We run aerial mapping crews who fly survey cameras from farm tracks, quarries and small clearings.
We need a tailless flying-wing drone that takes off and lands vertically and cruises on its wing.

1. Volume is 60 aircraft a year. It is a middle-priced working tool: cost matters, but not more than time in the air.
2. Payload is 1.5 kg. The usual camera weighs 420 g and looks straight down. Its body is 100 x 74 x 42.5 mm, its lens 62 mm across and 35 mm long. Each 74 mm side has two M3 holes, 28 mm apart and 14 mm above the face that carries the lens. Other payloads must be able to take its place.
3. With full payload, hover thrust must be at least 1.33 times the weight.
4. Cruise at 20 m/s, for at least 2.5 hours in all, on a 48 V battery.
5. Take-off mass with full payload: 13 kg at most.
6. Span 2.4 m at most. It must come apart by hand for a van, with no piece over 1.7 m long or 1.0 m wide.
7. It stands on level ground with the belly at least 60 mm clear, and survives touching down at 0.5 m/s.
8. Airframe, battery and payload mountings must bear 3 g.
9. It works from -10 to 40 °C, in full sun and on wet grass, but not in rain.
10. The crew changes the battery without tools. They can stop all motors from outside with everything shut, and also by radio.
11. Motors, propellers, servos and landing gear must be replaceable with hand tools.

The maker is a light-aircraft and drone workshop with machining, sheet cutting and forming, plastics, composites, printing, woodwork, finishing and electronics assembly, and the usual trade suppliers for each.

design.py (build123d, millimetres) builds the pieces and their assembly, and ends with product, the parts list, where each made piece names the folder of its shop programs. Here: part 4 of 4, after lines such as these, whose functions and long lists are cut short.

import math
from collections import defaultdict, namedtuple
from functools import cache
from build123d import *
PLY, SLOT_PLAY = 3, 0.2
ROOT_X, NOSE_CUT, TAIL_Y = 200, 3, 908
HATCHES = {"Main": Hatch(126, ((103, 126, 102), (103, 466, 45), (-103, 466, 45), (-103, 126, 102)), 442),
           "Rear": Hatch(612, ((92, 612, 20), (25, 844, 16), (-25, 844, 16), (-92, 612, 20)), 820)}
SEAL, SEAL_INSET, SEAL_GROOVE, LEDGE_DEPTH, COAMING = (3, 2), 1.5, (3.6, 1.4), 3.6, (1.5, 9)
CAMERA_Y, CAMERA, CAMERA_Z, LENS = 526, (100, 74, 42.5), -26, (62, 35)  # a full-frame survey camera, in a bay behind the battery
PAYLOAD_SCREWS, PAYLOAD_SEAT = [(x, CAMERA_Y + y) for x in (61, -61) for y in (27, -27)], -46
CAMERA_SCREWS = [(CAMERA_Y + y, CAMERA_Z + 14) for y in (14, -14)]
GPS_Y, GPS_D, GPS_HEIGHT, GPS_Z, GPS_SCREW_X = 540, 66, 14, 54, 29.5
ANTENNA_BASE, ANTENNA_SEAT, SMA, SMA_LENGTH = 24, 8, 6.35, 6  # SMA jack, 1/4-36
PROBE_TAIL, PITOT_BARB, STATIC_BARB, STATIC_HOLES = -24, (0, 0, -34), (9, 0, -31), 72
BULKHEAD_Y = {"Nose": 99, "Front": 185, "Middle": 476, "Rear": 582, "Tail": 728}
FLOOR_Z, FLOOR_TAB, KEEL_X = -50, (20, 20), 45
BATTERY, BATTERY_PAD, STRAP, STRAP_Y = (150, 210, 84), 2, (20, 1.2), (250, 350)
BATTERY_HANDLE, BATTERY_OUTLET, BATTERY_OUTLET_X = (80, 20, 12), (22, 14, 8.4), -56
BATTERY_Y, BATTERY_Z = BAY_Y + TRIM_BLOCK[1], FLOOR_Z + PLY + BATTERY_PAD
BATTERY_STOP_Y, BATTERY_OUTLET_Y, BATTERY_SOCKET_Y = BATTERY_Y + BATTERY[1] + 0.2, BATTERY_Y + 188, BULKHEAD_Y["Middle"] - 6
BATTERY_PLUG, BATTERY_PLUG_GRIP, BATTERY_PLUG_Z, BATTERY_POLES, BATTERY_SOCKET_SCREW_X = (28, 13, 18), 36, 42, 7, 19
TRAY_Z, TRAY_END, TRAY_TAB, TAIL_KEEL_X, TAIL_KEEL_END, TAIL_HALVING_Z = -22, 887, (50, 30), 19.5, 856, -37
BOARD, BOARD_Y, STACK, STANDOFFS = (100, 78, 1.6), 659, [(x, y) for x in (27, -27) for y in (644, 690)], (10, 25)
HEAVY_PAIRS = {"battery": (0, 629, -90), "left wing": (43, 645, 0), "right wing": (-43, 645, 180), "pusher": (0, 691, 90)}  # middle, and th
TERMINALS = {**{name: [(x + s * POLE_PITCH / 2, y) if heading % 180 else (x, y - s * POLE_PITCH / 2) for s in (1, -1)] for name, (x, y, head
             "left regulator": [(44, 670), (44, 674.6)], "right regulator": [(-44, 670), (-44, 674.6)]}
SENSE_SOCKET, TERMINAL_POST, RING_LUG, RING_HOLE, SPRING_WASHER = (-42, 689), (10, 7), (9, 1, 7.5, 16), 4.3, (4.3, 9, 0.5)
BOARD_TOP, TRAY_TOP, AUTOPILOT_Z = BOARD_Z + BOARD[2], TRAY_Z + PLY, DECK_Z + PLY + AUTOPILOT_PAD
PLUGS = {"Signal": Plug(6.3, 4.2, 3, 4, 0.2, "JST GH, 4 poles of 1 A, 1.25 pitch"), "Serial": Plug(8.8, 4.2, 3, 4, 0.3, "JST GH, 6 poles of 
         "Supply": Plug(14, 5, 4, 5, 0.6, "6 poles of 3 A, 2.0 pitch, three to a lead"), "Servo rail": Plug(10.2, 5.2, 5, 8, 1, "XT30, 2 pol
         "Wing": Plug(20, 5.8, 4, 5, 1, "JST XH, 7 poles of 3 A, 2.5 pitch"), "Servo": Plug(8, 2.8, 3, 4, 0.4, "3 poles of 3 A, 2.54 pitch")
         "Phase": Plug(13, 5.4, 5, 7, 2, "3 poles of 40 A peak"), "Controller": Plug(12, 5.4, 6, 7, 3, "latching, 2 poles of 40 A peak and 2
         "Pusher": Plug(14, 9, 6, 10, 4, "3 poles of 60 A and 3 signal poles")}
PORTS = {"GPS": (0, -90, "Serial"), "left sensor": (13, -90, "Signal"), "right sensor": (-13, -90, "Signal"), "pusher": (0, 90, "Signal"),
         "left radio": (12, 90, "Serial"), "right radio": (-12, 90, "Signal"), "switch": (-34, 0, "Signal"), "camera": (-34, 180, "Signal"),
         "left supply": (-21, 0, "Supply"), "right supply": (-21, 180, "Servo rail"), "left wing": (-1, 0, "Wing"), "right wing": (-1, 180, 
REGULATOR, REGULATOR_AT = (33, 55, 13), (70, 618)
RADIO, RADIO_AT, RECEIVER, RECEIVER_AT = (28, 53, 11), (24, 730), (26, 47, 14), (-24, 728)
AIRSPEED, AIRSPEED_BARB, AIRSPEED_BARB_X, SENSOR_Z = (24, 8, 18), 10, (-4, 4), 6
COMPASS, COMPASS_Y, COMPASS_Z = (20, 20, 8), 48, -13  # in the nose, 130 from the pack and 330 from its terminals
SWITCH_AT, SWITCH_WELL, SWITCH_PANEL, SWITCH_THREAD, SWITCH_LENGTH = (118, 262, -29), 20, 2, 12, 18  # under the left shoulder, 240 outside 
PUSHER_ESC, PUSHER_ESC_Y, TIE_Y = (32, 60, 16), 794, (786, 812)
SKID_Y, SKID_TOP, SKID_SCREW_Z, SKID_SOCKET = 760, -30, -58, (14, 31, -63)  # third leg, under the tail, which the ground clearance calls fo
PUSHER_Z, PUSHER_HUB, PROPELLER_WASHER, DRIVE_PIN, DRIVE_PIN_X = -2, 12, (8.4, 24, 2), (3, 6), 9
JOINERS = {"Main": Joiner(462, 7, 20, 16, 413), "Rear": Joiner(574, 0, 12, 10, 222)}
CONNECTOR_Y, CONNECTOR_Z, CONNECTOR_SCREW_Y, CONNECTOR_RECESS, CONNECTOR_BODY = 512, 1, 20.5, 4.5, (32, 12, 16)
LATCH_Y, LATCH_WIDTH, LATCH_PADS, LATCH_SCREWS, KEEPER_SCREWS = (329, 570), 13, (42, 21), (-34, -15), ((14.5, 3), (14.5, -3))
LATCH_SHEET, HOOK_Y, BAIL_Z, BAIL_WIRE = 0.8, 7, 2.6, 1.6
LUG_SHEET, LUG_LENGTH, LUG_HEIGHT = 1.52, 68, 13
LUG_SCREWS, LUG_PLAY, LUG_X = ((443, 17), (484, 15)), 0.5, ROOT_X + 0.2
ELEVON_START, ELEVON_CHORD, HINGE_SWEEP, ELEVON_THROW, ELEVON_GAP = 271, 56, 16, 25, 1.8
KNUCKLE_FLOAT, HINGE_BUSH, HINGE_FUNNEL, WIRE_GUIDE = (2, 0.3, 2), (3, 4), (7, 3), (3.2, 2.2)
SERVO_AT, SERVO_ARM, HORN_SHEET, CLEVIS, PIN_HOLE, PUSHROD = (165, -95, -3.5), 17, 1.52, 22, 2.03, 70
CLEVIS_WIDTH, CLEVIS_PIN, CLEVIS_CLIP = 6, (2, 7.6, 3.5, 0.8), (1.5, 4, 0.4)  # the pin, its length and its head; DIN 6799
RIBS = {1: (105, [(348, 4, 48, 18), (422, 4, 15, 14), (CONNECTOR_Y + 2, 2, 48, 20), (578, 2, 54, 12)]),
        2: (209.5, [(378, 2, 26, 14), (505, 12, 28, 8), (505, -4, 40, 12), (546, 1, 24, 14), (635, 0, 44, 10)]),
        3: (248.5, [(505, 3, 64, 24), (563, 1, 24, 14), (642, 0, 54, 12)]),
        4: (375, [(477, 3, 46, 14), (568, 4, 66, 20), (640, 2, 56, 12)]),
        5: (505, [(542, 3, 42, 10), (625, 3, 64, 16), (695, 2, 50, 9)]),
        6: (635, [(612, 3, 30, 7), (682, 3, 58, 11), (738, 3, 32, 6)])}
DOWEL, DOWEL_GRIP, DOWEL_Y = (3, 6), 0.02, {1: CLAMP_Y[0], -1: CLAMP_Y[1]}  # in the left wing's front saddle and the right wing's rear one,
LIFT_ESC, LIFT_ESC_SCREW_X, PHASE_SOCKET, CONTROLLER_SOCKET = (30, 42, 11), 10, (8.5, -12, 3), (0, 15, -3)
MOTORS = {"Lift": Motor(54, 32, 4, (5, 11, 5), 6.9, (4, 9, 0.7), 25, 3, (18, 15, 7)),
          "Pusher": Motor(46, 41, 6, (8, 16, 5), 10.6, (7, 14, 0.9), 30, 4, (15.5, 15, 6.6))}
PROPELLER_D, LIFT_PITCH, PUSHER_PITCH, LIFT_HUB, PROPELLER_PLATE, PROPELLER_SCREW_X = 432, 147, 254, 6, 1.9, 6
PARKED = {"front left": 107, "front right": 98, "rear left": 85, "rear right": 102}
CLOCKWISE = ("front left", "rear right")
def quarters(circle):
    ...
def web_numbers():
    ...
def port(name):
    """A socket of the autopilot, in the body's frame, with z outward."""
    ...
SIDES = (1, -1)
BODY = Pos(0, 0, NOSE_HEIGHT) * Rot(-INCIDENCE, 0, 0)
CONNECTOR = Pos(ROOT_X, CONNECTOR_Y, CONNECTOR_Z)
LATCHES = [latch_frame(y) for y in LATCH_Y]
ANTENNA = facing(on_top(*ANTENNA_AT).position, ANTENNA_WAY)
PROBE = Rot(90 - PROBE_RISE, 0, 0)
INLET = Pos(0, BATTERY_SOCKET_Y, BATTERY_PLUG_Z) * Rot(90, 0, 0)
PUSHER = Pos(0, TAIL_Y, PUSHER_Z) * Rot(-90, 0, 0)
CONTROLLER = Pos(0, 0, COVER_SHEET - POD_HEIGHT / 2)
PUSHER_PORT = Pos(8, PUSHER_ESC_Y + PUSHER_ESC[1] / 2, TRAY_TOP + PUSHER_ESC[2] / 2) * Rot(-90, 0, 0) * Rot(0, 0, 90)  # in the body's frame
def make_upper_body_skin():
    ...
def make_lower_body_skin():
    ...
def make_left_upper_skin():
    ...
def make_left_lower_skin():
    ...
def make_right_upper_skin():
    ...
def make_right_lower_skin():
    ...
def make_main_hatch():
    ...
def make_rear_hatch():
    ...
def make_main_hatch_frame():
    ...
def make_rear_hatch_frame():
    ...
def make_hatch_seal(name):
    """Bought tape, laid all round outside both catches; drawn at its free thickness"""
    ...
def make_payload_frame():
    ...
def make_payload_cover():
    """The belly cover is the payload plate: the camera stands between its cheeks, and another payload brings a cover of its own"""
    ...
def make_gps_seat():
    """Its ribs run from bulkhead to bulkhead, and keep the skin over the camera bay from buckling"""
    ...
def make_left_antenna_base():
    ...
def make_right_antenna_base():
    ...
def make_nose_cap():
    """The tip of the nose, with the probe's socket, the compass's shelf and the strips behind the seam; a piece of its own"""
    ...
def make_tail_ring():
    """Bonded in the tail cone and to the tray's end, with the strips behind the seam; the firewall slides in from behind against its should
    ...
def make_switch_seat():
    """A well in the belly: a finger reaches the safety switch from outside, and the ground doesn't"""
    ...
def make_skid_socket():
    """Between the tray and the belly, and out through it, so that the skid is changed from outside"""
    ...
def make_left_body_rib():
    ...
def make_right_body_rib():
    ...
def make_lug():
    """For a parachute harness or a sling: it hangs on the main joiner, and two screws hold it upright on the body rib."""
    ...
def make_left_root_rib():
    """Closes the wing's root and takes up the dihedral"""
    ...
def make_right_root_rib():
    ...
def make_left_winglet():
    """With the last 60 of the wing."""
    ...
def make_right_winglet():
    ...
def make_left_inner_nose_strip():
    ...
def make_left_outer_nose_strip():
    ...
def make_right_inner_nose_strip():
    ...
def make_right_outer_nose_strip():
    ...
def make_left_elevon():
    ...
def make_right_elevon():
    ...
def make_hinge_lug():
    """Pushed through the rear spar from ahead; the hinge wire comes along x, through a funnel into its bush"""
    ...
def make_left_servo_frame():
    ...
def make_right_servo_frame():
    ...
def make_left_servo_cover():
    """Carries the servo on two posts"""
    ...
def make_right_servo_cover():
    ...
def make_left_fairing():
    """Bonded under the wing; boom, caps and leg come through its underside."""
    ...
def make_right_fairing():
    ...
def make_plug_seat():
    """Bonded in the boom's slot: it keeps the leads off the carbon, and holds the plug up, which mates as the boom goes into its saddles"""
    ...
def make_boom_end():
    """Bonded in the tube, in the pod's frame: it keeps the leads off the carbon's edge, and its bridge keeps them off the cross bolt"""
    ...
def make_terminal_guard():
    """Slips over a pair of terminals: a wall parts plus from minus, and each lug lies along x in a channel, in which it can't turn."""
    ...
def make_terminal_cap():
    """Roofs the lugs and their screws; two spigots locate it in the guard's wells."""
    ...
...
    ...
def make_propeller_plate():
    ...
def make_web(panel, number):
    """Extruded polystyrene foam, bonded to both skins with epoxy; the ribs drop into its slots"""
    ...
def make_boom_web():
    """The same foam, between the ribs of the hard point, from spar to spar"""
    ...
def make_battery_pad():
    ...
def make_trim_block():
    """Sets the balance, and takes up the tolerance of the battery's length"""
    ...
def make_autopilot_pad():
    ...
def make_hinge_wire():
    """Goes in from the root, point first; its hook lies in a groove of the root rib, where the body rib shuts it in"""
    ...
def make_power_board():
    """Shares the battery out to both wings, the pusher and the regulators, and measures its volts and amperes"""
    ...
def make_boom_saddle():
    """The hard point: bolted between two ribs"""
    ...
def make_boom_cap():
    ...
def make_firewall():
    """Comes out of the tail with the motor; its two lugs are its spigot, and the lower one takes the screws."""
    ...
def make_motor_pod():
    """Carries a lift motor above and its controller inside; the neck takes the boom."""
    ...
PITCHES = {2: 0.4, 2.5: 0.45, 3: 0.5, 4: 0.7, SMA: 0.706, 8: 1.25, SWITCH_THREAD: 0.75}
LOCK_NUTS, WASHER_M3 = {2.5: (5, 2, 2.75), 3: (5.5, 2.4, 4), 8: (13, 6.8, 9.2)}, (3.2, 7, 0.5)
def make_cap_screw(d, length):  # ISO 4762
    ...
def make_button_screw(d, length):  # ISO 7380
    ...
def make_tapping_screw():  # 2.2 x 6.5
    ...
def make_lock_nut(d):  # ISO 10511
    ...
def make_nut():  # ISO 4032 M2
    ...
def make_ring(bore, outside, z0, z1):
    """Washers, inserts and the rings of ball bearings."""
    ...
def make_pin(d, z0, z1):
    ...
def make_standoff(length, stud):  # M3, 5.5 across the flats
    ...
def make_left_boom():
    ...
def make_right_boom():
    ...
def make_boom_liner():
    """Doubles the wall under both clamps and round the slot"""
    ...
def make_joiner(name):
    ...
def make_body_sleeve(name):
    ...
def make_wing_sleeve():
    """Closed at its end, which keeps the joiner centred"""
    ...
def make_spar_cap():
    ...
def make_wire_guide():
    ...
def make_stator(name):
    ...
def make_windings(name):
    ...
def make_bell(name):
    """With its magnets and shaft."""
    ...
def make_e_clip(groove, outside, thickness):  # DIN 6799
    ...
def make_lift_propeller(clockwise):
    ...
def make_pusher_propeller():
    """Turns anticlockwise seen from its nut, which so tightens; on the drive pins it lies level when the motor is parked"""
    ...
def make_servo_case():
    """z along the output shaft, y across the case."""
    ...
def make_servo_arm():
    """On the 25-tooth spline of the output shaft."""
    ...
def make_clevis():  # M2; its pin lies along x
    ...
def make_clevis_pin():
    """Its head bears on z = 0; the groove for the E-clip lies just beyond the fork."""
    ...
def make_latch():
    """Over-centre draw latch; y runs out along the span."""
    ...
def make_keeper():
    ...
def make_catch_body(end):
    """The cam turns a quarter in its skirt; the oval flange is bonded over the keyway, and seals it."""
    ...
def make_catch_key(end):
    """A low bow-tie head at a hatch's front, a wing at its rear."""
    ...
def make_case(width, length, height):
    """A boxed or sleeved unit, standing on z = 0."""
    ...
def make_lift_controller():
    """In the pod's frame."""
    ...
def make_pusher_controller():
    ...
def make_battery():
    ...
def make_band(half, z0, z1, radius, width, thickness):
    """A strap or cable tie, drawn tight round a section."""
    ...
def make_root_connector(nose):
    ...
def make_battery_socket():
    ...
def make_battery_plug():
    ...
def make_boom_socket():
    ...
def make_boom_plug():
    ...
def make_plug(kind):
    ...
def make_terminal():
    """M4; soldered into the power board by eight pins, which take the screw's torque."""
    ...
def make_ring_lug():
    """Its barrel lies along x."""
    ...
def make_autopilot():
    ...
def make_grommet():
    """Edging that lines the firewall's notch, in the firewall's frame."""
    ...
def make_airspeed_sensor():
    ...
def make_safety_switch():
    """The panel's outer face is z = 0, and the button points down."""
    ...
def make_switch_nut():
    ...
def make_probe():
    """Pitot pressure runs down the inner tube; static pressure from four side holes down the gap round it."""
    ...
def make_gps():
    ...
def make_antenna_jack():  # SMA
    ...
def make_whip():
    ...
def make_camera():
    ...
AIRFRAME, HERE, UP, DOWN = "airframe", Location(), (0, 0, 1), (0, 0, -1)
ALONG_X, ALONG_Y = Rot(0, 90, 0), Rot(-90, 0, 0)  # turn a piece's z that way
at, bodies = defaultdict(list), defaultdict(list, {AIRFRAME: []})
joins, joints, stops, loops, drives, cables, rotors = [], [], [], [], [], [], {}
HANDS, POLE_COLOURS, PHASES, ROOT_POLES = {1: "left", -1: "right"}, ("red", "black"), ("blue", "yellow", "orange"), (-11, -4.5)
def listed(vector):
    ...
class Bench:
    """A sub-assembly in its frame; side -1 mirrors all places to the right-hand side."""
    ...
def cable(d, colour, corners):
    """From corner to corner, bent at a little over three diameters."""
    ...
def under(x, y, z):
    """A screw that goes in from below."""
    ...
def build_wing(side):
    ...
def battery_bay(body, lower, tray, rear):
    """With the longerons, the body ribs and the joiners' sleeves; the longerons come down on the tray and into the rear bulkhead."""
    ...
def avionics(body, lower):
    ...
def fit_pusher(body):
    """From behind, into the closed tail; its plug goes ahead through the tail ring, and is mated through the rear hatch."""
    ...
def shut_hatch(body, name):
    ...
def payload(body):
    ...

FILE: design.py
def build_body():
    body = Bench("body", BODY)
    lower = body.put("Lower body skin")
    frame = body.aside("payload frame")
    ring = frame.put("Payload frame", glue=[lower])
    for x, y in PAYLOAD_SCREWS:
        frame.put("Insert M3", under(x, y, PAYLOAD_SEAT), UP, 15, press=[ring])
    body.fit(frame)
    well = body.aside("safety switch")
    well.put("Switch seat", glue=[lower])
    well.put("Safety switch", Pos(*SWITCH_AT), DOWN, 40)
    well.put("Switch nut", Pos(*SWITCH_AT) * Pos(0, 0, SWITCH_PANEL), UP, 25)
    body.fit(well)
    socket = body.put("Skid socket", glue=[lower])
    keels = [body.put("Tail keel", Pos(s * TAIL_KEEL_X, 0, 0), glue=[lower]) for s in SIDES]
    under_tray = [socket, *keels, body.put("Tail bulkhead", glue=[lower, *keels])]
    electrics, tray, rear = avionics(body, lower)
    body.fit(electrics)
    bay, frames, ribs = battery_bay(body, lower, tray, rear)
    body.fit(bay)
    joins.extend([tray, other, "glue"] for other in under_tray)
    body.put("Battery socket", INLET, UP, 25)
    body.screws("Screw M2.5x10", [INLET * Pos(s * BATTERY_SOCKET_SCREW_X, 0, -4) for s in SIDES], 15)
    body.screws("Lock nut M2.5", [INLET * under(s * BATTERY_SOCKET_SCREW_X, 0, -6 - PLY) for s in SIDES], 15)
    former = body.put("Nose bulkhead", glue=[lower])
    tail_ring = body.put("Tail ring", glue=[lower, tray])
    for side in SIDES:  # while the body is open, so that their leads are laid to the board
        half, face = body.half(side), CONNECTOR * Rot(90, 90, 0)
        half.put("Root socket", face, UP, 30)
        half.screws("Tapping screw", [face * Pos(s * CONNECTOR_SCREW_Y, 0, 2 - CONNECTOR_RECESS) for s in SIDES])
    nose = body.aside("nose")
    cap = nose.put("Nose cap", glue=[lower])
    nose.put("Probe", PROBE, DOWN, 150, glue=[cap])
    nose.put("Compass", Pos(0, COMPASS_Y, COMPASS_Z), UP, 30, glue=[cap])
    body.fit(nose)
    top = body.aside("top")
    upper = top.put("Upper body skin", glue=[lower, cap, tail_ring, former, rear, *frames, *ribs])
    for piece, others in (("Main hatch frame", [former, frames[1]]), ("Rear hatch frame", [rear]), ("GPS seat", [])):
        top.put(piece, HERE, DOWN, 90, glue=[upper, *others])
    body.fit(top)
    for name in HATCHES:
        body.put(f"{name} hatch seal", HERE, UP, 20, glue=[f"{name} hatch frame-1"])
    body.put("GPS antenna", Pos(0, GPS_Y, GPS_Z), UP, 30)  # bedded in silicone sealant
    body.screws("Tapping screw", [Pos(s * GPS_SCREW_X, GPS_Y, GPS_Z + 2) for s in SIDES])
    body.put("Tail skid", Pos(0, SKID_Y, 0), DOWN, 40)
    body.put("Screw M3x20", Pos(SKID_SOCKET[0] / 2, SKID_Y, SKID_SCREW_Z) * ALONG_X, UP, 25)
    body.put("Lock nut M3", Pos(-SKID_SOCKET[0] / 2, SKID_Y, SKID_SCREW_Z) * ALONG_X.inverse(), UP, 15)
    fit_pusher(body)
    payload(body)
    for name, joiner in JOINERS.items():
        body.put(f"{name} joiner", Pos(0, joiner.y, joiner.z) * ALONG_X, UP, ROOT_X + joiner.reach + 20)
    return body, upper


def fit_wing(body, upper, side):
    half = body.half(side)
    base = half.put(f"{HANDS[side].title()} antenna base", glue=[upper])
    half.put("Antenna jack", ANTENNA, UP, 30, glue=[base])
    half.put("Whip antenna", ANTENNA, UP, 15)
    half.put("Lug", Pos(LUG_X + LUG_SHEET / 2, 0, 0), (1, 0, 0), 230)
    half.screws("Tapping screw", [Pos(LUG_X + LUG_SHEET, y, z) * ALONG_X for y, z in LUG_SCREWS])
    wing, keepers = build_wing(side)
    half.fit(wing, HERE, (1, 0, 0), 260)
    for latch, keeper in zip(LATCHES, keepers):
        half.put("Latch", latch * Rot(0, 0, -90), [(0, 1.6, 0), (0, 0, 20)], clamp=[keeper])
        half.screws("Tapping screw", [latch * Pos(x, 0, LATCH_SHEET) for x in LATCH_SCREWS])
    side_harness(half)


def fit_propellers(body):
    for name, place in rotors.items():
        bench, rotor = Bench(body.name, place), name + " rotor"
        bench.steps = body.steps
        bench.put("Clockwise propeller" if name in CLOCKWISE else "Anticlockwise propeller", travel=20, body=rotor)
        bench.put("Propeller plate", Pos(0, 0, LIFT_HUB), UP, 15, rotor)
        bench.screws("Button screw M3x12", [Pos(s * PROPELLER_SCREW_X, 0, LIFT_HUB + PROPELLER_PLATE) for s in SIDES], 20, rotor)
    hub = PUSHER * Pos(0, 0, MOTORS["Pusher"].height + PUSHER_HUB)
    body.put("Pusher propeller", hub * Rot(180, 0, 0), DOWN, 40, "pusher")
    body.put("Propeller washer", hub, UP, 20, "pusher")
    body.put("Lock nut M8", hub * Pos(0, 0, PROPELLER_WASHER[2]), UP, 20, "pusher")


def load_battery(body):
    """Last of all, so that nothing is live while the propellers are fitted."""
    pack = body.aside("battery")
    battery = pack.put("Battery", Pos(0, BATTERY_Y, BATTERY_Z))
    pack.put("Trim block", Pos(0, BATTERY_Y, SENSOR_Z), (0, -1, 0), 20, glue=[battery])  # hook-and-loop tape
    body.fit(pack, HERE, UP, 160)
    for y in STRAP_Y:
        body.step([body.copy("Battery strap", Pos(0, y, 0), tie=[battery, "Battery floor-1"])], in_place="tied")
    body.put("Battery plug", INLET * Rot(0, 180, 0), [(0, 0, -10.5), (0, 5, 0), (0, 0, -25), (0, 60, 0)], press=["Battery socket-1"])
    for name in HATCHES:
        shut_hatch(body, name)


# ---------------------------------------------------------------- harness in the body
def from_port(name, out, aside=0):
    """The back of a plug on the autopilot, and a point so far beyond it."""
    return [(BODY * Pos(aside, 0, 0) * port(name) * Pos(0, 0, PLUGS[PORTS[name][2]].outside + z)).position for z in (0, out)]


def from_lug(bench, name, pole, out):
    """The mouth of a ring lug on the power board, and a point so far beyond it."""
    _, _, barrel, length = RING_LUG
    place = Pos(*TERMINALS[name][pole], BOARD_TOP + TERMINAL_POST[1] + barrel / 2 + 0.2) * Rot(0, 0, HEAVY_PAIRS[name][2])
    return bench.points(place, (length, 0, 0), (length + out, 0, 0))


def side_harness(half):
    """What is alike on both sides."""
    hand, way = HANDS[half.side], lambda *corners: half.points(HERE, *corners)
    root = lambda y: way((140 + y, CONNECTOR_Y + y, CONNECTOR_Z), (ROOT_X - CONNECTOR_BODY[2], CONNECTOR_Y + y, CONNECTOR_Z))
    for k, (colour, out, pole) in enumerate(zip(POLE_COLOURS, (0, 9), ROOT_POLES)):
        cable(5.2, colour, from_lug(half, "left wing", k, 17 + out) + way((82 + out, 594, 9), (97 + out, 552, 11)) + root(pole))
    cable(4, "white", from_port(hand + " wing", 13) + way((62, 646, 19), (90, 616, 14), (101, 588, 12), (115, 548, 12)) + root(7))
    top = TRAY_TOP + REGULATOR[2]
    for colour, (x, y), out in zip(POLE_COLOURS, TERMINALS["left regulator"], (0, 5)):
        cable(2, colour, way((x, y, BOARD_TOP), (x, y, 1), (68 + out, y - 8, -2), (68 + out, y - 22, top - 6), (68 + out, REGULATOR_AT[1] + REGULATOR[1] / 2, top - 6)))
    cable(2.4, "red", from_port(hand + " supply", 12) + way((58, 598, 22), (58, 598, top)))
    top = TRAY_TOP + (RADIO if half.side > 0 else RECEIVER)[2]
    for x, colour in zip((-1.3, 0, 1.3), (*POLE_COLOURS, "white")):
        cable(1.2, colour, from_port(hand + " radio", 18, half.side * x) + way((16 + x, 746, top)))
    cable(2, "black", half.points(ANTENNA, (0, 0, ANTENNA_SEAT), (0, 0, -24)) + way((58, 695, 6), (32, 713, 6), (32, 713, top)))
    wall = BULKHEAD_Y["Front"] - AIRSPEED[1] / 2
    end = way((88, wall - 12, SENSOR_Z), (40, wall, SENSOR_Z), (AIRSPEED[0] / 2, wall, SENSOR_Z)) if half.side > 0 else way((88, 165, 0), (45, 105, -6), (30, COMPASS_Y, COMPASS_Z + 4), (COMPASS[0] / 2, COMPASS_Y, COMPASS_Z + 4))
    cable(2.4, "grey", from_port(hand + " sensor", 22) + way((36, 572, 26), (66, 532, 22), (86, 492, -12), (88, 440, -12)) + end)


def centre_harness(body):
    way, motor = lambda *corners: body.points(HERE, *corners), MOTORS["Pusher"]
    front, on_pack, plug_back = PUSHER_ESC_Y - PUSHER_ESC[1] / 2, BATTERY_Z + BATTERY[2] + 4.6, BATTERY_SOCKET_Y - BATTERY_PLUG_GRIP
    for k, (colour, s) in enumerate(zip(POLE_COLOURS, SIDES)):
        x, outlet, turn = s * BATTERY_POLES, BATTERY_OUTLET_X - 4 * s, BATTERY_OUTLET_Y - 58 - 4 * s
        # The pack's leads lie on it in a loop 200 long, which rolls as the pack is trimmed or the plug is pulled.
        cable(6.5, colour, way((outlet, BATTERY_OUTLET_Y, on_pack), (outlet, turn, on_pack), (x, turn, on_pack), (x, plug_back, on_pack)))
        cable(6.5, colour, from_lug(body, "battery", k, 10) + way((x, 555, BATTERY_PLUG_Z), (x, BATTERY_SOCKET_Y + BATTERY_PLUG[2], BATTERY_PLUG_Z)))
        cable(4.5, colour, from_lug(body, "pusher", k, 12) + way((x, 748, -11), (x, front, -11)))
    (x, y, z), end = (PUSHER_PORT * Pos(0, 0, PLUGS["Pusher"].outside)).position, TAIL_Y + motor.base + 1.5
    phases = motor.vent[0] - 0.3
    for up, colour in zip((-4.4, 0, 4.4), PHASES):
        cable(4.3, colour, way((x - 2, y, z + up), (x - 2, y + 8, z + up), (phases, 878, PUSHER_Z + up), (phases, end, PUSHER_Z + up)))
    cable(2, "grey", way((x + 2, y, z + 2.2), (x + 2, y + 8, z + 2.2), (phases + 2.4, 878, PUSHER_Z + 2.2), (phases + 2.4, end, PUSHER_Z + 2.2)))
    cable(2.4, "white", from_port("pusher", 12) + way((0, 750, -7), (0, front, -7)))
    x, y, z = SWITCH_AT
    cable(2.4, "grey", from_port("switch", 10) + way((38, 590, 31), (44, 572, 28), (72, 534, 23), (92, 492, -12), (96, 440, -12), (x, y + 40, 4), (x, y, 4), (x, y, z + SWITCH_LENGTH)))
    cable(2.4, "grey", from_port("board", 16) + way((*SENSE_SOCKET, BOARD_TOP)))
    cable(3, "black", from_port("GPS", 30) + way((0, GPS_Y, 38), (0, GPS_Y, GPS_Z)))
    cable(2.4, "grey", from_port("camera", 10) + way((-33, 590, 34), (-28, CAMERA_Y + 15, 36), (-28, CAMERA_Y + 15, CAMERA_Z + CAMERA[2])))
    barb, branch = BULKHEAD_Y["Front"] - AIRSPEED[1] - AIRSPEED_BARB, Vector(STATIC_BARB)
    for x, hose in zip(AIRSPEED_BARB_X, ((PITOT_BARB, (0, 0, -70)), (branch, branch + Vector(6, 0, -8), (15, 0, -80)))):
        cable(4, "white", body.points(PROBE, *hose) + way((x, barb - 20, SENSOR_Z), (x, barb, SENSOR_Z)))


def assemble():
    body, upper = build_body()
    for side in SIDES:
        fit_wing(body, upper, side)
    centre_harness(body)
    fit_propellers(body)
    load_battery(body)
    return body.steps


def made(name, material, finish=None, **more):
    return {name: {"folder": name.lower().replace(" ", "_"), "material": material, "finish": finish or material, **more}}


def bought(name, what, finish=None, grams=None, **more):
    return {name: {"bought": what, **({"finish": finish} if finish else {}), **({"grams": grams} if grams else {}), **more}}


def thread(d, start, end, male=False):
    return {"male": male, "d": d, "pitch": PITCHES[d], "from": list(start), "to": list(end)}


def motor_pieces(name, what, grams, bell_threads):
    motor = MOTORS[name]
    base = [thread(motor.thread, (x, y, 0), (x, y, motor.base)) for x, y in quarters(motor.circle)]
    parts = [("stator", "black paint", "steel", base), ("windings", "copper", "copper", []), ("bell", "black paint", "steel", bell_threads),
             ("bearing outer ring", "steel", "steel", []), ("bearing inner ring", "steel", "steel", []), ("shaft clip", "blackened steel", "spring steel", [])]
    return {f"{name} {part}": {"bought": what, "finish": finish, "material": material, "grams": g, "threads": threads} for (part, finish, material, threads), g in zip(parts, grams)}


def pieces():
    white, black, anodised, carbon = "white paint", "black paint", "#17171a anodised aluminium", {"material": "carbon fibre"}
    both = lambda name: [f"{hand.title()} {name}" for hand in HANDS.values()]
    lift, push = MOTORS["Lift"].height, MOTORS["Pusher"].height
    rows = [made(name, "ABS", white) for name in ("Upper body skin", "Lower body skin", *both("upper skin"), *both("lower skin"))]
    rows += [made(name, "PA12", white) for name in ("Main hatch", "Rear hatch", "Payload cover", "Nose cap", *both("root rib"), *both("winglet"), *both("elevon"), *both("fairing"), *both("servo cover"))]
    rows += [made(name, "PA12", "white plastic") for name in ("Main hatch frame", "Rear hatch frame", "Payload frame", "GPS seat", "Tail ring", "Skid socket", "Switch seat", *both("body rib"), "Hinge lug",
                                                                    *both("servo frame"), *both("inner nose strip"), *both("outer nose strip"), "Plug seat", "Boom end", "Terminal guard", "Terminal cap")]
    rows += [made(name, "PA12", black) for name in both("antenna base")]
    rows += [made(name, "plywood") for name in (*(f"{n} bulkhead" for n in BULKHEAD_Y), "Battery floor", "Keel", "Tail keel", "Longeron", "Avionics tray", "Autopilot deck", "Main spar", "Rear spar", "Stub rib", *(f"Rib {n}" for n in RIBS))]
    rows += [made(name, "aluminium 6061-T6", anodised) for name in ("Motor pod", "Boom saddle", "Boom cap", "Pod cover", "Propeller plate", "Leg", "Tail skid", "Lug", "Firewall", "Horn")]
    rows += [made(name, "foam", "white foam") for name in ("Boom web", *(f"{panel} web {number}" for panel, number in web_numbers()))]
    rows += [made("Battery pad", "foam", "black foam"), made("Autopilot pad", "foam", "black foam"), made("Trim block", "foam", "black foam"),
             made("Hinge wire", "stainless steel 304"), made("Power board", "FR4", "green plastic")]
    rows += [bought(f"Screw M{d}x{length}", f"ISO4762 M{d}x{length}", "blackened steel") for d, length in ((2.5, 10), (3, 6), (3, 10), (3, 12), (3, 16), (3, 20), (3, 30), (4, 8))]
    rows += [bought(f"Button screw M{d}x{length}", f"ISO7380 M{d}x{length}", "blackened steel") for d, length in ((2.5, 6), (3, 6), (3, 8), (3, 10), (3, 12))]
    rows += [bought(f"Lock nut M{d}", f"ISO10511 M{d}") for d in LOCK_NUTS]
    rows += [bought("Tapping screw", "TAPPING 2.2x6.5"), bought("Nut M2", "ISO4032 M2"), bought("Washer M3", "ISO7089 M3"), bought("Spring washer M4", "DIN137 M4"), bought("Insert M3", "INSERT M3x4"),
             bought("Propeller washer", "large washer 8.4 x 24 x 2, ISO 7093", "zinc steel", 6.2, material="steel"),
             bought("Pushrod", f"ROD M2x{PUSHROD}"), bought("Clevis clip", f"DIN6799 {CLEVIS_CLIP[0]}"), bought("Boom dowel", f"ISO2338 {DOWEL[0]}x{DOWEL[1]}"),
             bought("Hinge bush", "plain bush 2 x 3 x 4", "brass", 0.13, material="brass"), bought("Wire guide", "nylon guide tube 3.2 x 2.2", "white plastic", 1.3, material="PA6"),
             bought("Clevis pin", "headed clevis pin 2 mm, grooved for an E-clip, for a 6 mm fork", "stainless steel", 0.25, material="stainless steel 303"),
             bought("Clevis", "clevis M2", "steel", 1.2, material="steel", threads=[thread(2, (0, CLEVIS, 0), (0, 11, 0))]),
             bought("Short standoff", "hexagon spacer M3 x 10, female-female", "aluminium", 0.5, material="aluminium", threads=[thread(3, (0, 0, 0), (0, 0, STANDOFFS[0]))]),
             bought("Long standoff", "hexagon spacer M3 x 25, male-female", "aluminium", 1.7, material="aluminium",
                    threads=[thread(3, (0, 0, 0), (0, 0, -6), True), thread(3, (0, 0, STANDOFFS[1]), (0, 0, STANDOFFS[1] - 8))]),
             *(bought(name, f"roll-wrapped carbon tube 20 x 18, cut and drilled {hand}-handed", "black plastic", 93, **carbon) for name, hand in zip(both("boom"), HANDS.values())),
             *(bought(f"{name} hatch seal", f"soft self-adhesive closed-cell EPDM foam tape {SEAL[0]} x {SEAL[1]}, cut to length", "black foam", grams, material="foam") for name, grams in (("Main", 0.9), ("Rear", 0.6))),
             bought("Boom liner", "roll-wrapped carbon tube 18 x 16, cut and slotted", "black plastic", 18, **carbon),
             bought("Spar cap", "pultruded carbon strip 8 x 1", "black plastic", 10, **carbon)]
    for (name, j), (joiner, centre) in zip(JOINERS.items(), ((144, 39), (24, 24))):
        rows += [bought(f"{name} joiner", f"roll-wrapped carbon tube {j.d} x {j.bore}", "black plastic", joiner, **carbon),
                 bought(f"{name} body sleeve", f"carbon joiner sleeve for {j.d} mm tube", "black plastic", centre, **carbon)]
    rows += [bought("Main wing sleeve", "carbon joiner sleeve for 20 mm tube, one end closed", "black plastic", 21, **carbon)]
    rows += [bought(f"{kind} plug", f"keyed plug on its lead, {plug.kind}", "white plastic", plug.grams) for kind, plug in PLUGS.items()]
    for end, head in (("Front", "low"), ("Rear", "wing")):
        catch = f"quarter-turn cam latch, {head} head, 8 mm body with an oval flange and a sealed shank, sprung for a grip of 6.5 to 7.5, with a detent at each end"
        rows += [bought(f"{end} catch body", catch, white, 2.3, material="stainless steel 304"), bought(f"{end} catch key", catch, "stainless steel", 4)]
    servo = "slim digital wing servo 5-8.4 V, 0.75 N m at 6 V, 0.09 s per 60 degrees, metal gears, plug-in lead"
    rows += [motor_pieces("Lift", "brushless outrunner motor 48 V, 220 rpm/V, 36 A, 1740 W", (85, 50, 80, 2.1, 0.7, 0.2), [thread(3, (s * PROPELLER_SCREW_X, 0, lift), (s * PROPELLER_SCREW_X, 0, lift - 5.5)) for s in SIDES]),
             motor_pieces("Pusher", "brushless outrunner motor 48 V, 190 rpm/V, 45 A, 2150 W, with index sensor and two drive pins", (122, 75, 115, 4.1, 1.5, 0.6), [thread(8, (0, 0, push + PUSHER_HUB + 13), (0, 0, push + PUSHER_HUB - 2), True)]),
             bought("Clockwise propeller", "carbon propeller 17 x 5.8, clockwise", "black plastic", 26, **carbon),
             bought("Anticlockwise propeller", "carbon propeller 17 x 5.8, anticlockwise", "black plastic", 26, **carbon),
             bought("Pusher propeller", "wooden pusher propeller 17 x 10, drilled for two drive pins", "dark grey paint", 65, material="beech"),
             bought("Lift controller", "brushless speed controller 6-14S, 40 A, 60 A peak, potted, IP65", "black plastic", 53,
                    threads=[thread(2.5, *((CONTROLLER * Pos(s * LIFT_ESC_SCREW_X, 0, z)).position for z in (0, 6))) for s in SIDES]),
             bought("Pusher controller", "brushless speed controller 6-14S, 60 A, 80 A peak, potted, which parks the propeller at zero throttle and without a signal", anodised, 85),
             bought("Servo case", servo, anodised, 24), bought("Servo arm", servo, "aluminium", 2),
             bought("Latch", "stainless over-centre draw latch clip with a safety catch, 48 long", "stainless steel", 7, material="stainless steel 304"),
             bought("Keeper", "stainless keeper for the draw latch", "stainless steel", 1.2, material="stainless steel 304"),
             bought("Battery", "semi-solid lithium-ion battery pack 12S 48 V 32 Ah, with 200 A fuse, protection, thermistor, balance lead and webbing handle", "dark grey plastic", 5300),
             bought("Battery strap", "hook-and-loop strap 20 x 600", "black fabric", 9, material="webbing", flexible=True),
             bought("Grommet", "rubber grommet edging for a 3 mm plate, cut to length", "black rubber", 0.3, material="rubber"),
             bought("Cable tie", "cable tie 3.6 x 150", "black plastic", 0.5, material="PA6", flexible=True),
             bought("Battery socket", "anti-spark panel socket, 2 poles, 200 A peak", "yellow plastic", 14), bought("Battery plug", "anti-spark plug, 2 poles, 200 A peak", "yellow plastic", 18),
             bought("Root socket", "blind-mate panel socket, 2 poles 80 A and 7 poles 3 A, its insert floating 0.6 in its flange", "black plastic", 12), bought("Root plug", "blind-mate panel plug, 2 poles 80 A and 7 poles 3 A", "black plastic", 12),
             bought("Boom socket", "floating blind-mate socket, 4 poles 40 A and 4 signal poles", "black plastic", 14), bought("Boom plug", "blind-mate plug, 4 poles 40 A and 4 signal poles", "black plastic", 10),
             bought("Autopilot", "flight controller board in its case, 5 V 3 W, with three inertial units and two barometers", "dark grey plastic", 75),
             bought("Board terminal", "solder-in screw terminal M4 with eight pins, 85 A, 200 A peak", "brass", 5, material="brass", threads=[thread(4, (0, 0, TERMINAL_POST[1]), (0, 0, 0))]),
             bought("Ring lug", "crimp ring lug M4 with a shrunk sleeve, on its lead", "copper", 2, material="copper"),
             bought("Regulator", "step-down regulator 6-14S to 5.3 V or 6 V, 10 A", anodised, 59),
             bought("Telemetry radio", "telemetry radio 5 V 1 W", "blue plastic", 24), bought("Receiver", "control receiver 5 V, 16 channels", "black plastic", 14),
             bought("Safety switch", "latching push switch 5 V with a lamp, M12 x 0.75, IP67", "red plastic", 6, threads=[thread(SWITCH_THREAD, (0, 0, SWITCH_LENGTH), (0, 0, 0), True)]),
             bought("Switch nut", "panel nut M12 x 0.75", "brass", 1, material="brass", threads=[thread(SWITCH_THREAD, (0, 0, 0), (0, 0, 2))]),
             bought("Airspeed sensor", "differential pressure airspeed sensor 5 V", "black plastic", 5), bought("Compass", "compass module 5 V", "black plastic", 6),
             bought("Probe", "pitot-static tube 6 x 150, aluminium 7075-T6", white, 9, material="aluminium"), bought("GPS antenna", "satellite receiver with antenna 5 V", "black plastic", 48),
             bought("Antenna jack", "SMA jack on a coaxial lead", "brass", 3, material="brass", threads=[thread(SMA, (0, 0, ANTENNA_BASE + SMA_LENGTH), (0, 0, ANTENNA_BASE - 2), True)]),
             bought("Whip antenna", "whip antenna with SMA plug, 120 long", "black rubber", 7, threads=[thread(SMA, (0, 0, ANTENNA_BASE), (0, 0, ANTENNA_BASE + SMA_LENGTH + 1.2))]),
             bought("Camera", "full-frame mapping camera with a 40 mm lens, 5 V 4 W", "black plastic", 420,
                    threads=[thread(3, (s * CAMERA[0] / 2, y - CAMERA_Y, z - CAMERA_Z), (s * (CAMERA[0] / 2 - 5), y - CAMERA_Y, z - CAMERA_Z)) for s in SIDES for y, z in CAMERA_SCREWS])]
    return {name: row for one in rows for name, row in one.items()}


if __name__ == "__main__":
    order = assemble()
    lift, push = MOTORS["Lift"], MOTORS["Pusher"]
    assembly = Compound(children=[
        *[place * make_upper_body_skin() for place in at["Upper body skin"]],  # Upper body skin
        *[place * make_lower_body_skin() for place in at["Lower body skin"]],  # Lower body skin
        *[place * make_left_upper_skin() for place in at["Left upper skin"]],  # Left upper skin
        *[place * make_right_upper_skin() for place in at["Right upper skin"]],  # Right upper skin
        *[place * make_left_lower_skin() for place in at["Left lower skin"]],  # Left lower skin
        *[place * make_right_lower_skin() for place in at["Right lower skin"]],  # Right lower skin
        *[place * make_main_hatch() for place in at["Main hatch"]],  # Main hatch
        *[place * make_rear_hatch() for place in at["Rear hatch"]],  # Rear hatch
        *[place * make_payload_cover() for place in at["Payload cover"]],  # Payload cover
        *[place * make_nose_cap() for place in at["Nose cap"]],  # Nose cap
        *[place * make_left_root_rib() for place in at["Left root rib"]],  # Left root rib
        *[place * make_right_root_rib() for place in at["Right root rib"]],  # Right root rib
        *[place * make_left_winglet() for place in at["Left winglet"]],  # Left winglet
        *[place * make_right_winglet() for place in at["Right winglet"]],  # Right winglet
        *[place * make_left_elevon() for place in at["Left elevon"]],  # Left elevon
        *[place * make_right_elevon() for place in at["Right elevon"]],  # Right elevon
        *[place * make_left_fairing() for place in at["Left fairing"]],  # Left fairing
        *[place * make_right_fairing() for place in at["Right fairing"]],  # Right fairing
        *[place * make_left_servo_cover() for place in at["Left servo cover"]],  # Left servo cover
        *[place * make_right_servo_cover() for place in at["Right servo cover"]],  # Right servo cover
        *[place * make_main_hatch_frame() for place in at["Main hatch frame"]],  # Main hatch frame
        *[place * make_rear_hatch_frame() for place in at["Rear hatch frame"]],  # Rear hatch frame
        *[place * make_payload_frame() for place in at["Payload frame"]],  # Payload frame
        *[place * make_gps_seat() for place in at["GPS seat"]],  # GPS seat
        *[place * make_tail_ring() for place in at["Tail ring"]],  # Tail ring
        *[place * make_skid_socket() for place in at["Skid socket"]],  # Skid socket
        *[place * make_switch_seat() for place in at["Switch seat"]],  # Switch seat
        *[place * make_left_inner_nose_strip() for place in at["Left inner nose strip"]],  # Left inner nose strip
        *[place * make_right_inner_nose_strip() for place in at["Right inner nose strip"]],  # Right inner nose strip
        *[place * make_left_outer_nose_strip() for place in at["Left outer nose strip"]],  # Left outer nose strip
        *[place * make_right_outer_nose_strip() for place in at["Right outer nose strip"]],  # Right outer nose strip
        *[place * make_plug_seat() for place in at["Plug seat"]],  # Plug seat
        *[place * make_boom_end() for place in at["Boom end"]],  # Boom end
        *[place * make_terminal_guard() for place in at["Terminal guard"]],  # Terminal guard
        *[place * make_terminal_cap() for place in at["Terminal cap"]],  # Terminal cap
        *[place * make_left_body_rib() for place in at["Left body rib"]],  # Left body rib
        *[place * make_right_body_rib() for place in at["Right body rib"]],  # Right body rib
        *[place * make_hinge_lug() for place in at["Hinge lug"]],  # Hinge lug
        *[place * make_left_servo_frame() for place in at["Left servo frame"]],  # Left servo frame
        *[place * make_right_servo_frame() for place in at["Right servo frame"]],  # Right servo frame
        *[place * make_left_antenna_base() for place in at["Left antenna base"]],  # Left antenna base
        *[place * make_right_antenna_base() for place in at["Right antenna base"]],  # Right antenna base
        *[place * make_nose_bulkhead() for place in at["Nose bulkhead"]],  # Nose bulkhead
        *[place * make_front_bulkhead() for place in at["Front bulkhead"]],  # Front bulkhead
        *[place * make_middle_bulkhead() for place in at["Middle bulkhead"]],  # Middle bulkhead
        *[place * make_rear_bulkhead() for place in at["Rear bulkhead"]],  # Rear bulkhead

        *[place * make_tail_bulkhead() for place in at["Tail bulkhead"]],  # Tail bulkhead
        *[place * make_tail_keel() for place in at["Tail keel"]],  # Tail keel
        *[place * make_longeron() for place in at["Longeron"]],  # Longeron
        *[place * make_battery_floor() for place in at["Battery floor"]],  # Battery floor
        *[place * make_keel() for place in at["Keel"]],  # Keel
        *[place * make_avionics_tray() for place in at["Avionics tray"]],  # Avionics tray
        *[place * make_autopilot_deck() for place in at["Autopilot deck"]],  # Autopilot deck
        *[place * make_main_spar() for place in at["Main spar"]],  # Main spar
        *[place * make_rear_spar() for place in at["Rear spar"]],  # Rear spar
        *[place * make_stub_rib() for place in at["Stub rib"]],  # Stub rib
        *[place * make_rib_1() for place in at["Rib 1"]],  # Rib 1
        *[place * make_rib_2() for place in at["Rib 2"]],  # Rib 2
        *[place * make_rib_3() for place in at["Rib 3"]],  # Rib 3
        *[place * make_rib_4() for place in at["Rib 4"]],  # Rib 4
        *[place * make_rib_5() for place in at["Rib 5"]],  # Rib 5
        *[place * make_rib_6() for place in at["Rib 6"]],  # Rib 6
        *[place * make_web("Inner", 1) for place in at["Inner web 1"]],  # Inner web 1
        *[place * make_web("Inner", 2) for place in at["Inner web 2"]],  # Inner web 2
        *[place * make_web("Inner", 3) for place in at["Inner web 3"]],  # Inner web 3
        *[place * make_web("Inner", 4) for place in at["Inner web 4"]],  # Inner web 4
        *[place * make_web("Inner", 5) for place in at["Inner web 5"]],  # Inner web 5
        *[place * make_web("Inner", 6) for place in at["Inner web 6"]],  # Inner web 6
        *[place * make_web("Inner", 7) for place in at["Inner web 7"]],  # Inner web 7
        *[place * make_web("Inner", 8) for place in at["Inner web 8"]],  # Inner web 8
        *[place * make_web("Inner", 9) for place in at["Inner web 9"]],  # Inner web 9
        *[place * make_web("Inner", 10) for place in at["Inner web 10"]],  # Inner web 10
        *[place * make_web("Outer", 1) for place in at["Outer web 1"]],  # Outer web 1
        *[place * make_web("Outer", 2) for place in at["Outer web 2"]],  # Outer web 2
        *[place * make_web("Outer", 3) for place in at["Outer web 3"]],  # Outer web 3
        *[place * make_web("Outer", 4) for place in at["Outer web 4"]],  # Outer web 4
        *[place * make_web("Outer", 5) for place in at["Outer web 5"]],  # Outer web 5
        *[place * make_web("Outer", 6) for place in at["Outer web 6"]],  # Outer web 6
        *[place * make_web("Outer", 7) for place in at["Outer web 7"]],  # Outer web 7
        *[place * make_boom_web() for place in at["Boom web"]],  # Boom web
        *[place * make_motor_pod() for place in at["Motor pod"]],  # Motor pod
        *[place * make_boom_saddle() for place in at["Boom saddle"]],  # Boom saddle
        *[place * make_boom_cap() for place in at["Boom cap"]],  # Boom cap
        *[place * make_pod_cover() for place in at["Pod cover"]],  # Pod cover
        *[place * make_propeller_plate() for place in at["Propeller plate"]],  # Propeller plate
        *[place * make_leg() for place in at["Leg"]],  # Leg
        *[place * make_tail_skid() for place in at["Tail skid"]],  # Tail skid
        *[place * make_lug() for place in at["Lug"]],  # Lug
        *[place * make_firewall() for place in at["Firewall"]],  # Firewall
        *[place * make_horn() for place in at["Horn"]],  # Horn
        *[place * make_battery_pad() for place in at["Battery pad"]],  # Battery pad
        *[place * make_autopilot_pad() for place in at["Autopilot pad"]],  # Autopilot pad
        *[place * make_trim_block() for place in at["Trim block"]],  # Trim block
        *[place * make_hinge_wire() for place in at["Hinge wire"]],  # Hinge wire
        *[place * make_power_board() for place in at["Power board"]],  # Power board
        *[place * make_cap_screw(2.5, 10) for place in at["Screw M2.5x10"]],  # Screw M2.5x10
        *[place * make_cap_screw(3, 6) for place in at["Screw M3x6"]],  # Screw M3x6
        *[place * make_cap_screw(3, 10) for place in at["Screw M3x10"]],  # Screw M3x10
        *[place * make_cap_screw(3, 12) for place in at["Screw M3x12"]],  # Screw M3x12
        *[place * make_cap_screw(3, 16) for place in at["Screw M3x16"]],  # Screw M3x16
        *[place * make_cap_screw(3, 20) for place in at["Screw M3x20"]],  # Screw M3x20
        *[place * make_cap_screw(3, 30) for place in at["Screw M3x30"]],  # Screw M3x30
        *[place * make_cap_screw(4, 8) for place in at["Screw M4x8"]],  # Screw M4x8
        *[place * make_button_screw(2.5, 6) for place in at["Button screw M2.5x6"]],  # Button screw M2.5x6
        *[place * make_button_screw(3, 6) for place in at["Button screw M3x6"]],  # Button screw M3x6
        *[place * make_button_screw(3, 8) for place in at["Button screw M3x8"]],  # Button screw M3x8
        *[place * make_button_screw(3, 10) for place in at["Button screw M3x10"]],  # Button screw M3x10
        *[place * make_button_screw(3, 12) for place in at["Button screw M3x12"]],  # Button screw M3x12
        *[place * make_lock_nut(2.5) for place in at["Lock nut M2.5"]],  # Lock nut M2.5
        *[place * make_lock_nut(3) for place in at["Lock nut M3"]],  # Lock nut M3
        *[place * make_lock_nut(8) for place in at["Lock nut M8"]],  # Lock nut M8
        *[place * make_tapping_screw() for place in at["Tapping screw"]],  # Tapping screw
        *[place * make_nut() for place in at["Nut M2"]],  # Nut M2
        *[place * make_ring(*WASHER_M3[:2], 0, WASHER_M3[2]) for place in at["Washer M3"]],  # Washer M3
        *[place * make_ring(*SPRING_WASHER[:2], 0, SPRING_WASHER[2]) for place in at["Spring washer M4"]],  # Spring washer M4
        *[place * make_ring(3, 4, -4, 0) for place in at["Insert M3"]],  # Insert M3
        *[place * make_ring(*PROPELLER_WASHER[:2], 0, PROPELLER_WASHER[2]) for place in at["Propeller washer"]],  # Propeller washer
        *[place * make_pin(2, -PUSHROD, 0) for place in at["Pushrod"]],  # Pushrod
        *[place * make_clevis_pin() for place in at["Clevis pin"]],  # Clevis pin
        *[place * make_e_clip(*CLEVIS_CLIP) for place in at["Clevis clip"]],  # Clevis clip
        *[place * make_pin(DOWEL[0], 0, DOWEL[1]) for place in at["Boom dowel"]],  # Boom dowel
        *[place * make_ring(PIN_HOLE, HINGE_BUSH[0], 0, HINGE_BUSH[1]) for place in at["Hinge bush"]],  # Hinge bush
        *[place * make_wire_guide() for place in at["Wire guide"]],  # Wire guide
        *[place * make_clevis() for place in at["Clevis"]],  # Clevis
        *[place * make_standoff(STANDOFFS[0], 0) for place in at["Short standoff"]],  # Short standoff
        *[place * make_standoff(STANDOFFS[1], 6) for place in at["Long standoff"]],  # Long standoff
        *[place * make_left_boom() for place in at["Left boom"]],  # Left boom
        *[place * make_right_boom() for place in at["Right boom"]],  # Right boom
        *[place * make_boom_liner() for place in at["Boom liner"]],  # Boom liner
        *[place * make_spar_cap() for place in at["Spar cap"]],  # Spar cap
        *[place * make_hatch_seal("Main") for place in at["Main hatch seal"]],  # Main hatch seal
        *[place * make_hatch_seal("Rear") for place in at["Rear hatch seal"]],  # Rear hatch seal
        *[place * make_joiner("Main") for place in at["Main joiner"]],  # Main joiner
        *[place * make_body_sleeve("Main") for place in at["Main body sleeve"]],  # Main body sleeve
        *[place * make_wing_sleeve() for place in at["Main wing sleeve"]],  # Main wing sleeve
        *[place * make_joiner("Rear") for place in at["Rear joiner"]],  # Rear joiner
        *[place * make_body_sleeve("Rear") for place in at["Rear body sleeve"]],  # Rear body sleeve
        *[place * make_catch_body("Front") for place in at["Front catch body"]],  # Front catch body
        *[place * make_catch_key("Front") for place in at["Front catch key"]],  # Front catch key
        *[place * make_catch_body("Rear") for place in at["Rear catch body"]],  # Rear catch body
        *[place * make_catch_key("Rear") for place in at["Rear catch key"]],  # Rear catch key
        *[place * make_stator("Lift") for place in at["Lift stator"]],  # Lift stator
        *[place * make_windings("Lift") for place in at["Lift windings"]],  # Lift windings
        *[place * make_bell("Lift") for place in at["Lift bell"]],  # Lift bell
        *[place * make_ring(lift.ring + 0.4, lift.bearing[1], 0, lift.bearing[2]) for place in at["Lift bearing outer ring"]],  # Lift bearing outer ring
        *[place * make_ring(lift.bearing[0], lift.ring, 0, lift.bearing[2]) for place in at["Lift bearing inner ring"]],  # Lift bearing inner ring
        *[place * make_e_clip(*lift.clip) for place in at["Lift shaft clip"]],  # Lift shaft clip
        *[place * make_stator("Pusher") for place in at["Pusher stator"]],  # Pusher stator
        *[place * make_windings("Pusher") for place in at["Pusher windings"]],  # Pusher windings
        *[place * make_bell("Pusher") for place in at["Pusher bell"]],  # Pusher bell
        *[place * make_ring(push.ring + 0.4, push.bearing[1], 0, push.bearing[2]) for place in at["Pusher bearing outer ring"]],  # Pusher bearing outer ring
        *[place * make_ring(push.bearing[0], push.ring, 0, push.bearing[2]) for place in at["Pusher bearing inner ring"]],  # Pusher bearing inner ring
        *[place * make_e_clip(*push.clip) for place in at["Pusher shaft clip"]],  # Pusher shaft clip
        *[place * make_lift_propeller(True) for place in at["Clockwise propeller"]],  # Clockwise propeller
        *[place * make_lift_propeller(False) for place in at["Anticlockwise propeller"]],  # Anticlockwise propeller
        *[place * make_pusher_propeller() for place in at["Pusher propeller"]],  # Pusher propeller
        *[place * make_lift_controller() for place in at["Lift controller"]],  # Lift controller
        *[place * make_pusher_controller() for place in at["Pusher controller"]],  # Pusher controller
        *[place * make_servo_case() for place in at["Servo case"]],  # Servo case
        *[place * make_servo_arm() for place in at["Servo arm"]],  # Servo arm
        *[place * make_latch() for place in at["Latch"]],  # Latch
        *[place * make_keeper() for place in at["Keeper"]],  # Keeper
        *[place * make_battery() for place in at["Battery"]],  # Battery
        *[place * make_band(BATTERY[0] / 2, FLOOR_Z, BATTERY_Z + BATTERY[2], 4, *STRAP) for place in at["Battery strap"]],  # Battery strap
        *[place * make_grommet() for place in at["Grommet"]],  # Grommet
        *[place * make_band(PUSHER_ESC[0] / 2, TRAY_Z, TRAY_TOP + PUSHER_ESC[2], 0.8, 3.6, 1) for place in at["Cable tie"]],  # Cable tie
        *[place * make_battery_socket() for place in at["Battery socket"]],  # Battery socket
        *[place * make_battery_plug() for place in at["Battery plug"]],  # Battery plug
        *[place * make_root_connector(-8) for place in at["Root socket"]],  # Root socket
        *[place * make_root_connector(7.5) for place in at["Root plug"]],  # Root plug
        *[place * make_boom_socket() for place in at["Boom socket"]],  # Boom socket
        *[place * make_boom_plug() for place in at["Boom plug"]],  # Boom plug
        *[place * make_autopilot() for place in at["Autopilot"]],  # Autopilot
        *[place * make_plug("Signal") for place in at["Signal plug"]],  # Signal plug
        *[place * make_plug("Serial") for place in at["Serial plug"]],  # Serial plug
        *[place * make_plug("Supply") for place in at["Supply plug"]],  # Supply plug
        *[place * make_plug("Servo rail") for place in at["Servo rail plug"]],  # Servo rail plug
        *[place * make_plug("Wing") for place in at["Wing plug"]],  # Wing plug
        *[place * make_plug("Servo") for place in at["Servo plug"]],  # Servo plug
        *[place * make_plug("Phase") for place in at["Phase plug"]],  # Phase plug
        *[place * make_plug("Controller") for place in at["Controller plug"]],  # Controller plug
        *[place * make_plug("Pusher") for place in at["Pusher plug"]],  # Pusher plug
        *[place * make_terminal() for place in at["Board terminal"]],  # Board terminal
        *[place * make_ring_lug() for place in at["Ring lug"]],  # Ring lug
        *[place * make_case(*REGULATOR) for place in at["Regulator"]],  # Regulator
        *[place * make_case(*RADIO) for place in at["Telemetry radio"]],  # Telemetry radio
        *[place * make_case(*RECEIVER) for place in at["Receiver"]],  # Receiver
        *[place * make_safety_switch() for place in at["Safety switch"]],  # Safety switch
        *[place * make_switch_nut() for place in at["Switch nut"]],  # Switch nut
        *[place * make_airspeed_sensor() for place in at["Airspeed sensor"]],  # Airspeed sensor
        *[place * make_case(*COMPASS) for place in at["Compass"]],  # Compass
        *[place * make_probe() for place in at["Probe"]],  # Probe
        *[place * make_gps() for place in at["GPS antenna"]],  # GPS antenna
        *[place * make_antenna_jack() for place in at["Antenna jack"]],  # Antenna jack
        *[place * make_whip() for place in at["Whip antenna"]],  # Whip antenna
        *[place * make_camera() for place in at["Camera"]],  # Camera
    ])
    spin = lambda turns: {f"{name} rotor": 360 * turns for name in PARKED}
    product = {
        "name": "MS-210 flying wing VTOL drone",
        "yearly": 60,
        "pieces": pieces(),
        "bodies": dict(bodies),
        "joins": joins,
        "joints": joints,
        "stops": stops,
        "loops": loops,
        # Each lift rotor gives 32 N at about 6000 rpm and 0.65 N m in hover at 13 kg, and 52 N at 7600 rpm and 1.05 N m;
        # on the motor's 46 x 16 stack that is 12 and 20 kPa of shear in the air gap, and 28 at the peak.
        "drives": drives,
        "tools": [{"on": "Payload cover-1", "at": listed((BODY * Pos(0, CAMERA_Y, CAMERA_Z)).position), "payload_kg": 1.5}],
        "balances": True,
        # Rails: 48 V (52.2 full) from the battery through the anti-spark plug and the power board's shunt, 47 A in hover and 190 A peak, on 8 AWG;
        #   the battery's, the wings' and the pusher's leads are screwed to the board by ring lugs, each pair in a capped guard. Two regulators, each fused on the board:
        #   5.3 V for the avionics (2.5 A drawn; 9 A supply plug) on the left, and 6 V for the servos (5 A with both stalled; 15 A XT30) on the right.
        # Lift motors: their own short 16 AWG silicone leads (15 A in hover, 36 A for seconds) and a plug to the 40 A controller in each pod;
        #   controller plug, 14 AWG and a signal pair in the boom, to the boom plug;
        #   10 AWG and a four-core signal cable in the wing, to the root plug; from there to the power board, and by the wing plug to autopilot outputs 1 to 4.
        # Pusher: phase leads and index lead, by one plug, to the 60 A controller; 12 AWG to the power board, and a signal pair to output 5.
        # Servos: 2.4 A stalled, on 3 A contacts throughout: a plug-in three-core lead to the root plug, then in the wing's seven-core cable to outputs 6 and 7.
        # Satellite receiver, compass, airspeed sensor (pitot and static hose to the probe), radio and receiver (coaxial leads to the whips), and the board's
        #   volt and ampere signals: one cable each to the autopilot.
        # Stop: the safety switch, worked from outside, breaks the feed of the autopilot's output buffers, and so cuts all seven outputs whatever the
        #   software does; the controllers stop without their signal. The transmitter's kill switch does the same from afar; the battery plug takes off the 48 V.
        "cables": cables,
        "order": order,
        "show": [{"move": {"left elevon": ELEVON_THROW, "right elevon": ELEVON_THROW}, "seconds": 0.5},
                 {"move": {"left elevon": -ELEVON_THROW, "right elevon": -ELEVON_THROW}, "seconds": 0.6},
                 {"move": {"left elevon": 0, "right elevon": 0}, "seconds": 0.4},
                 {"move": spin(3), "seconds": 1.5, "steady": True},
                 {"move": {**spin(6), "pusher": 1080}, "seconds": 1.5, "steady": True},
                 {"move": {"pusher": 1800, "left elevon": 15, "right elevon": -15}, "seconds": 0.8, "steady": True},
                 {"move": {"pusher": 2520, "left elevon": 0, "right elevon": 0}, "seconds": 0.8, "steady": True}],
        # Loads: 1.6 times the weight on the rotors, full thrust of the pusher, battery and full payload at 3 g,
        # a landing on the skid at 0.5 m/s, and an elevon's hinge moment at full throw and 25 m/s.
        "spec": {"grams": 6000 + 5300 + 420, "size": [2150, None, None], "volts": 48,
                 "loads": [{"on": "Motor pod-1", "newtons": 52, "way": [0, 0, 1]}, {"on": "Firewall-1", "newtons": 60, "way": [0, -1, 0]},
                           {"on": "Battery floor-1", "newtons": 156, "way": [0, 0, -1]}, {"on": "Payload cover-1", "newtons": 44, "way": [0, 0, -1]},
                           {"on": "Tail skid-1", "newtons": 170, "way": [0, 0, 1]}, {"joint": "left elevon", "newton_metres": 0.15}]},
    }
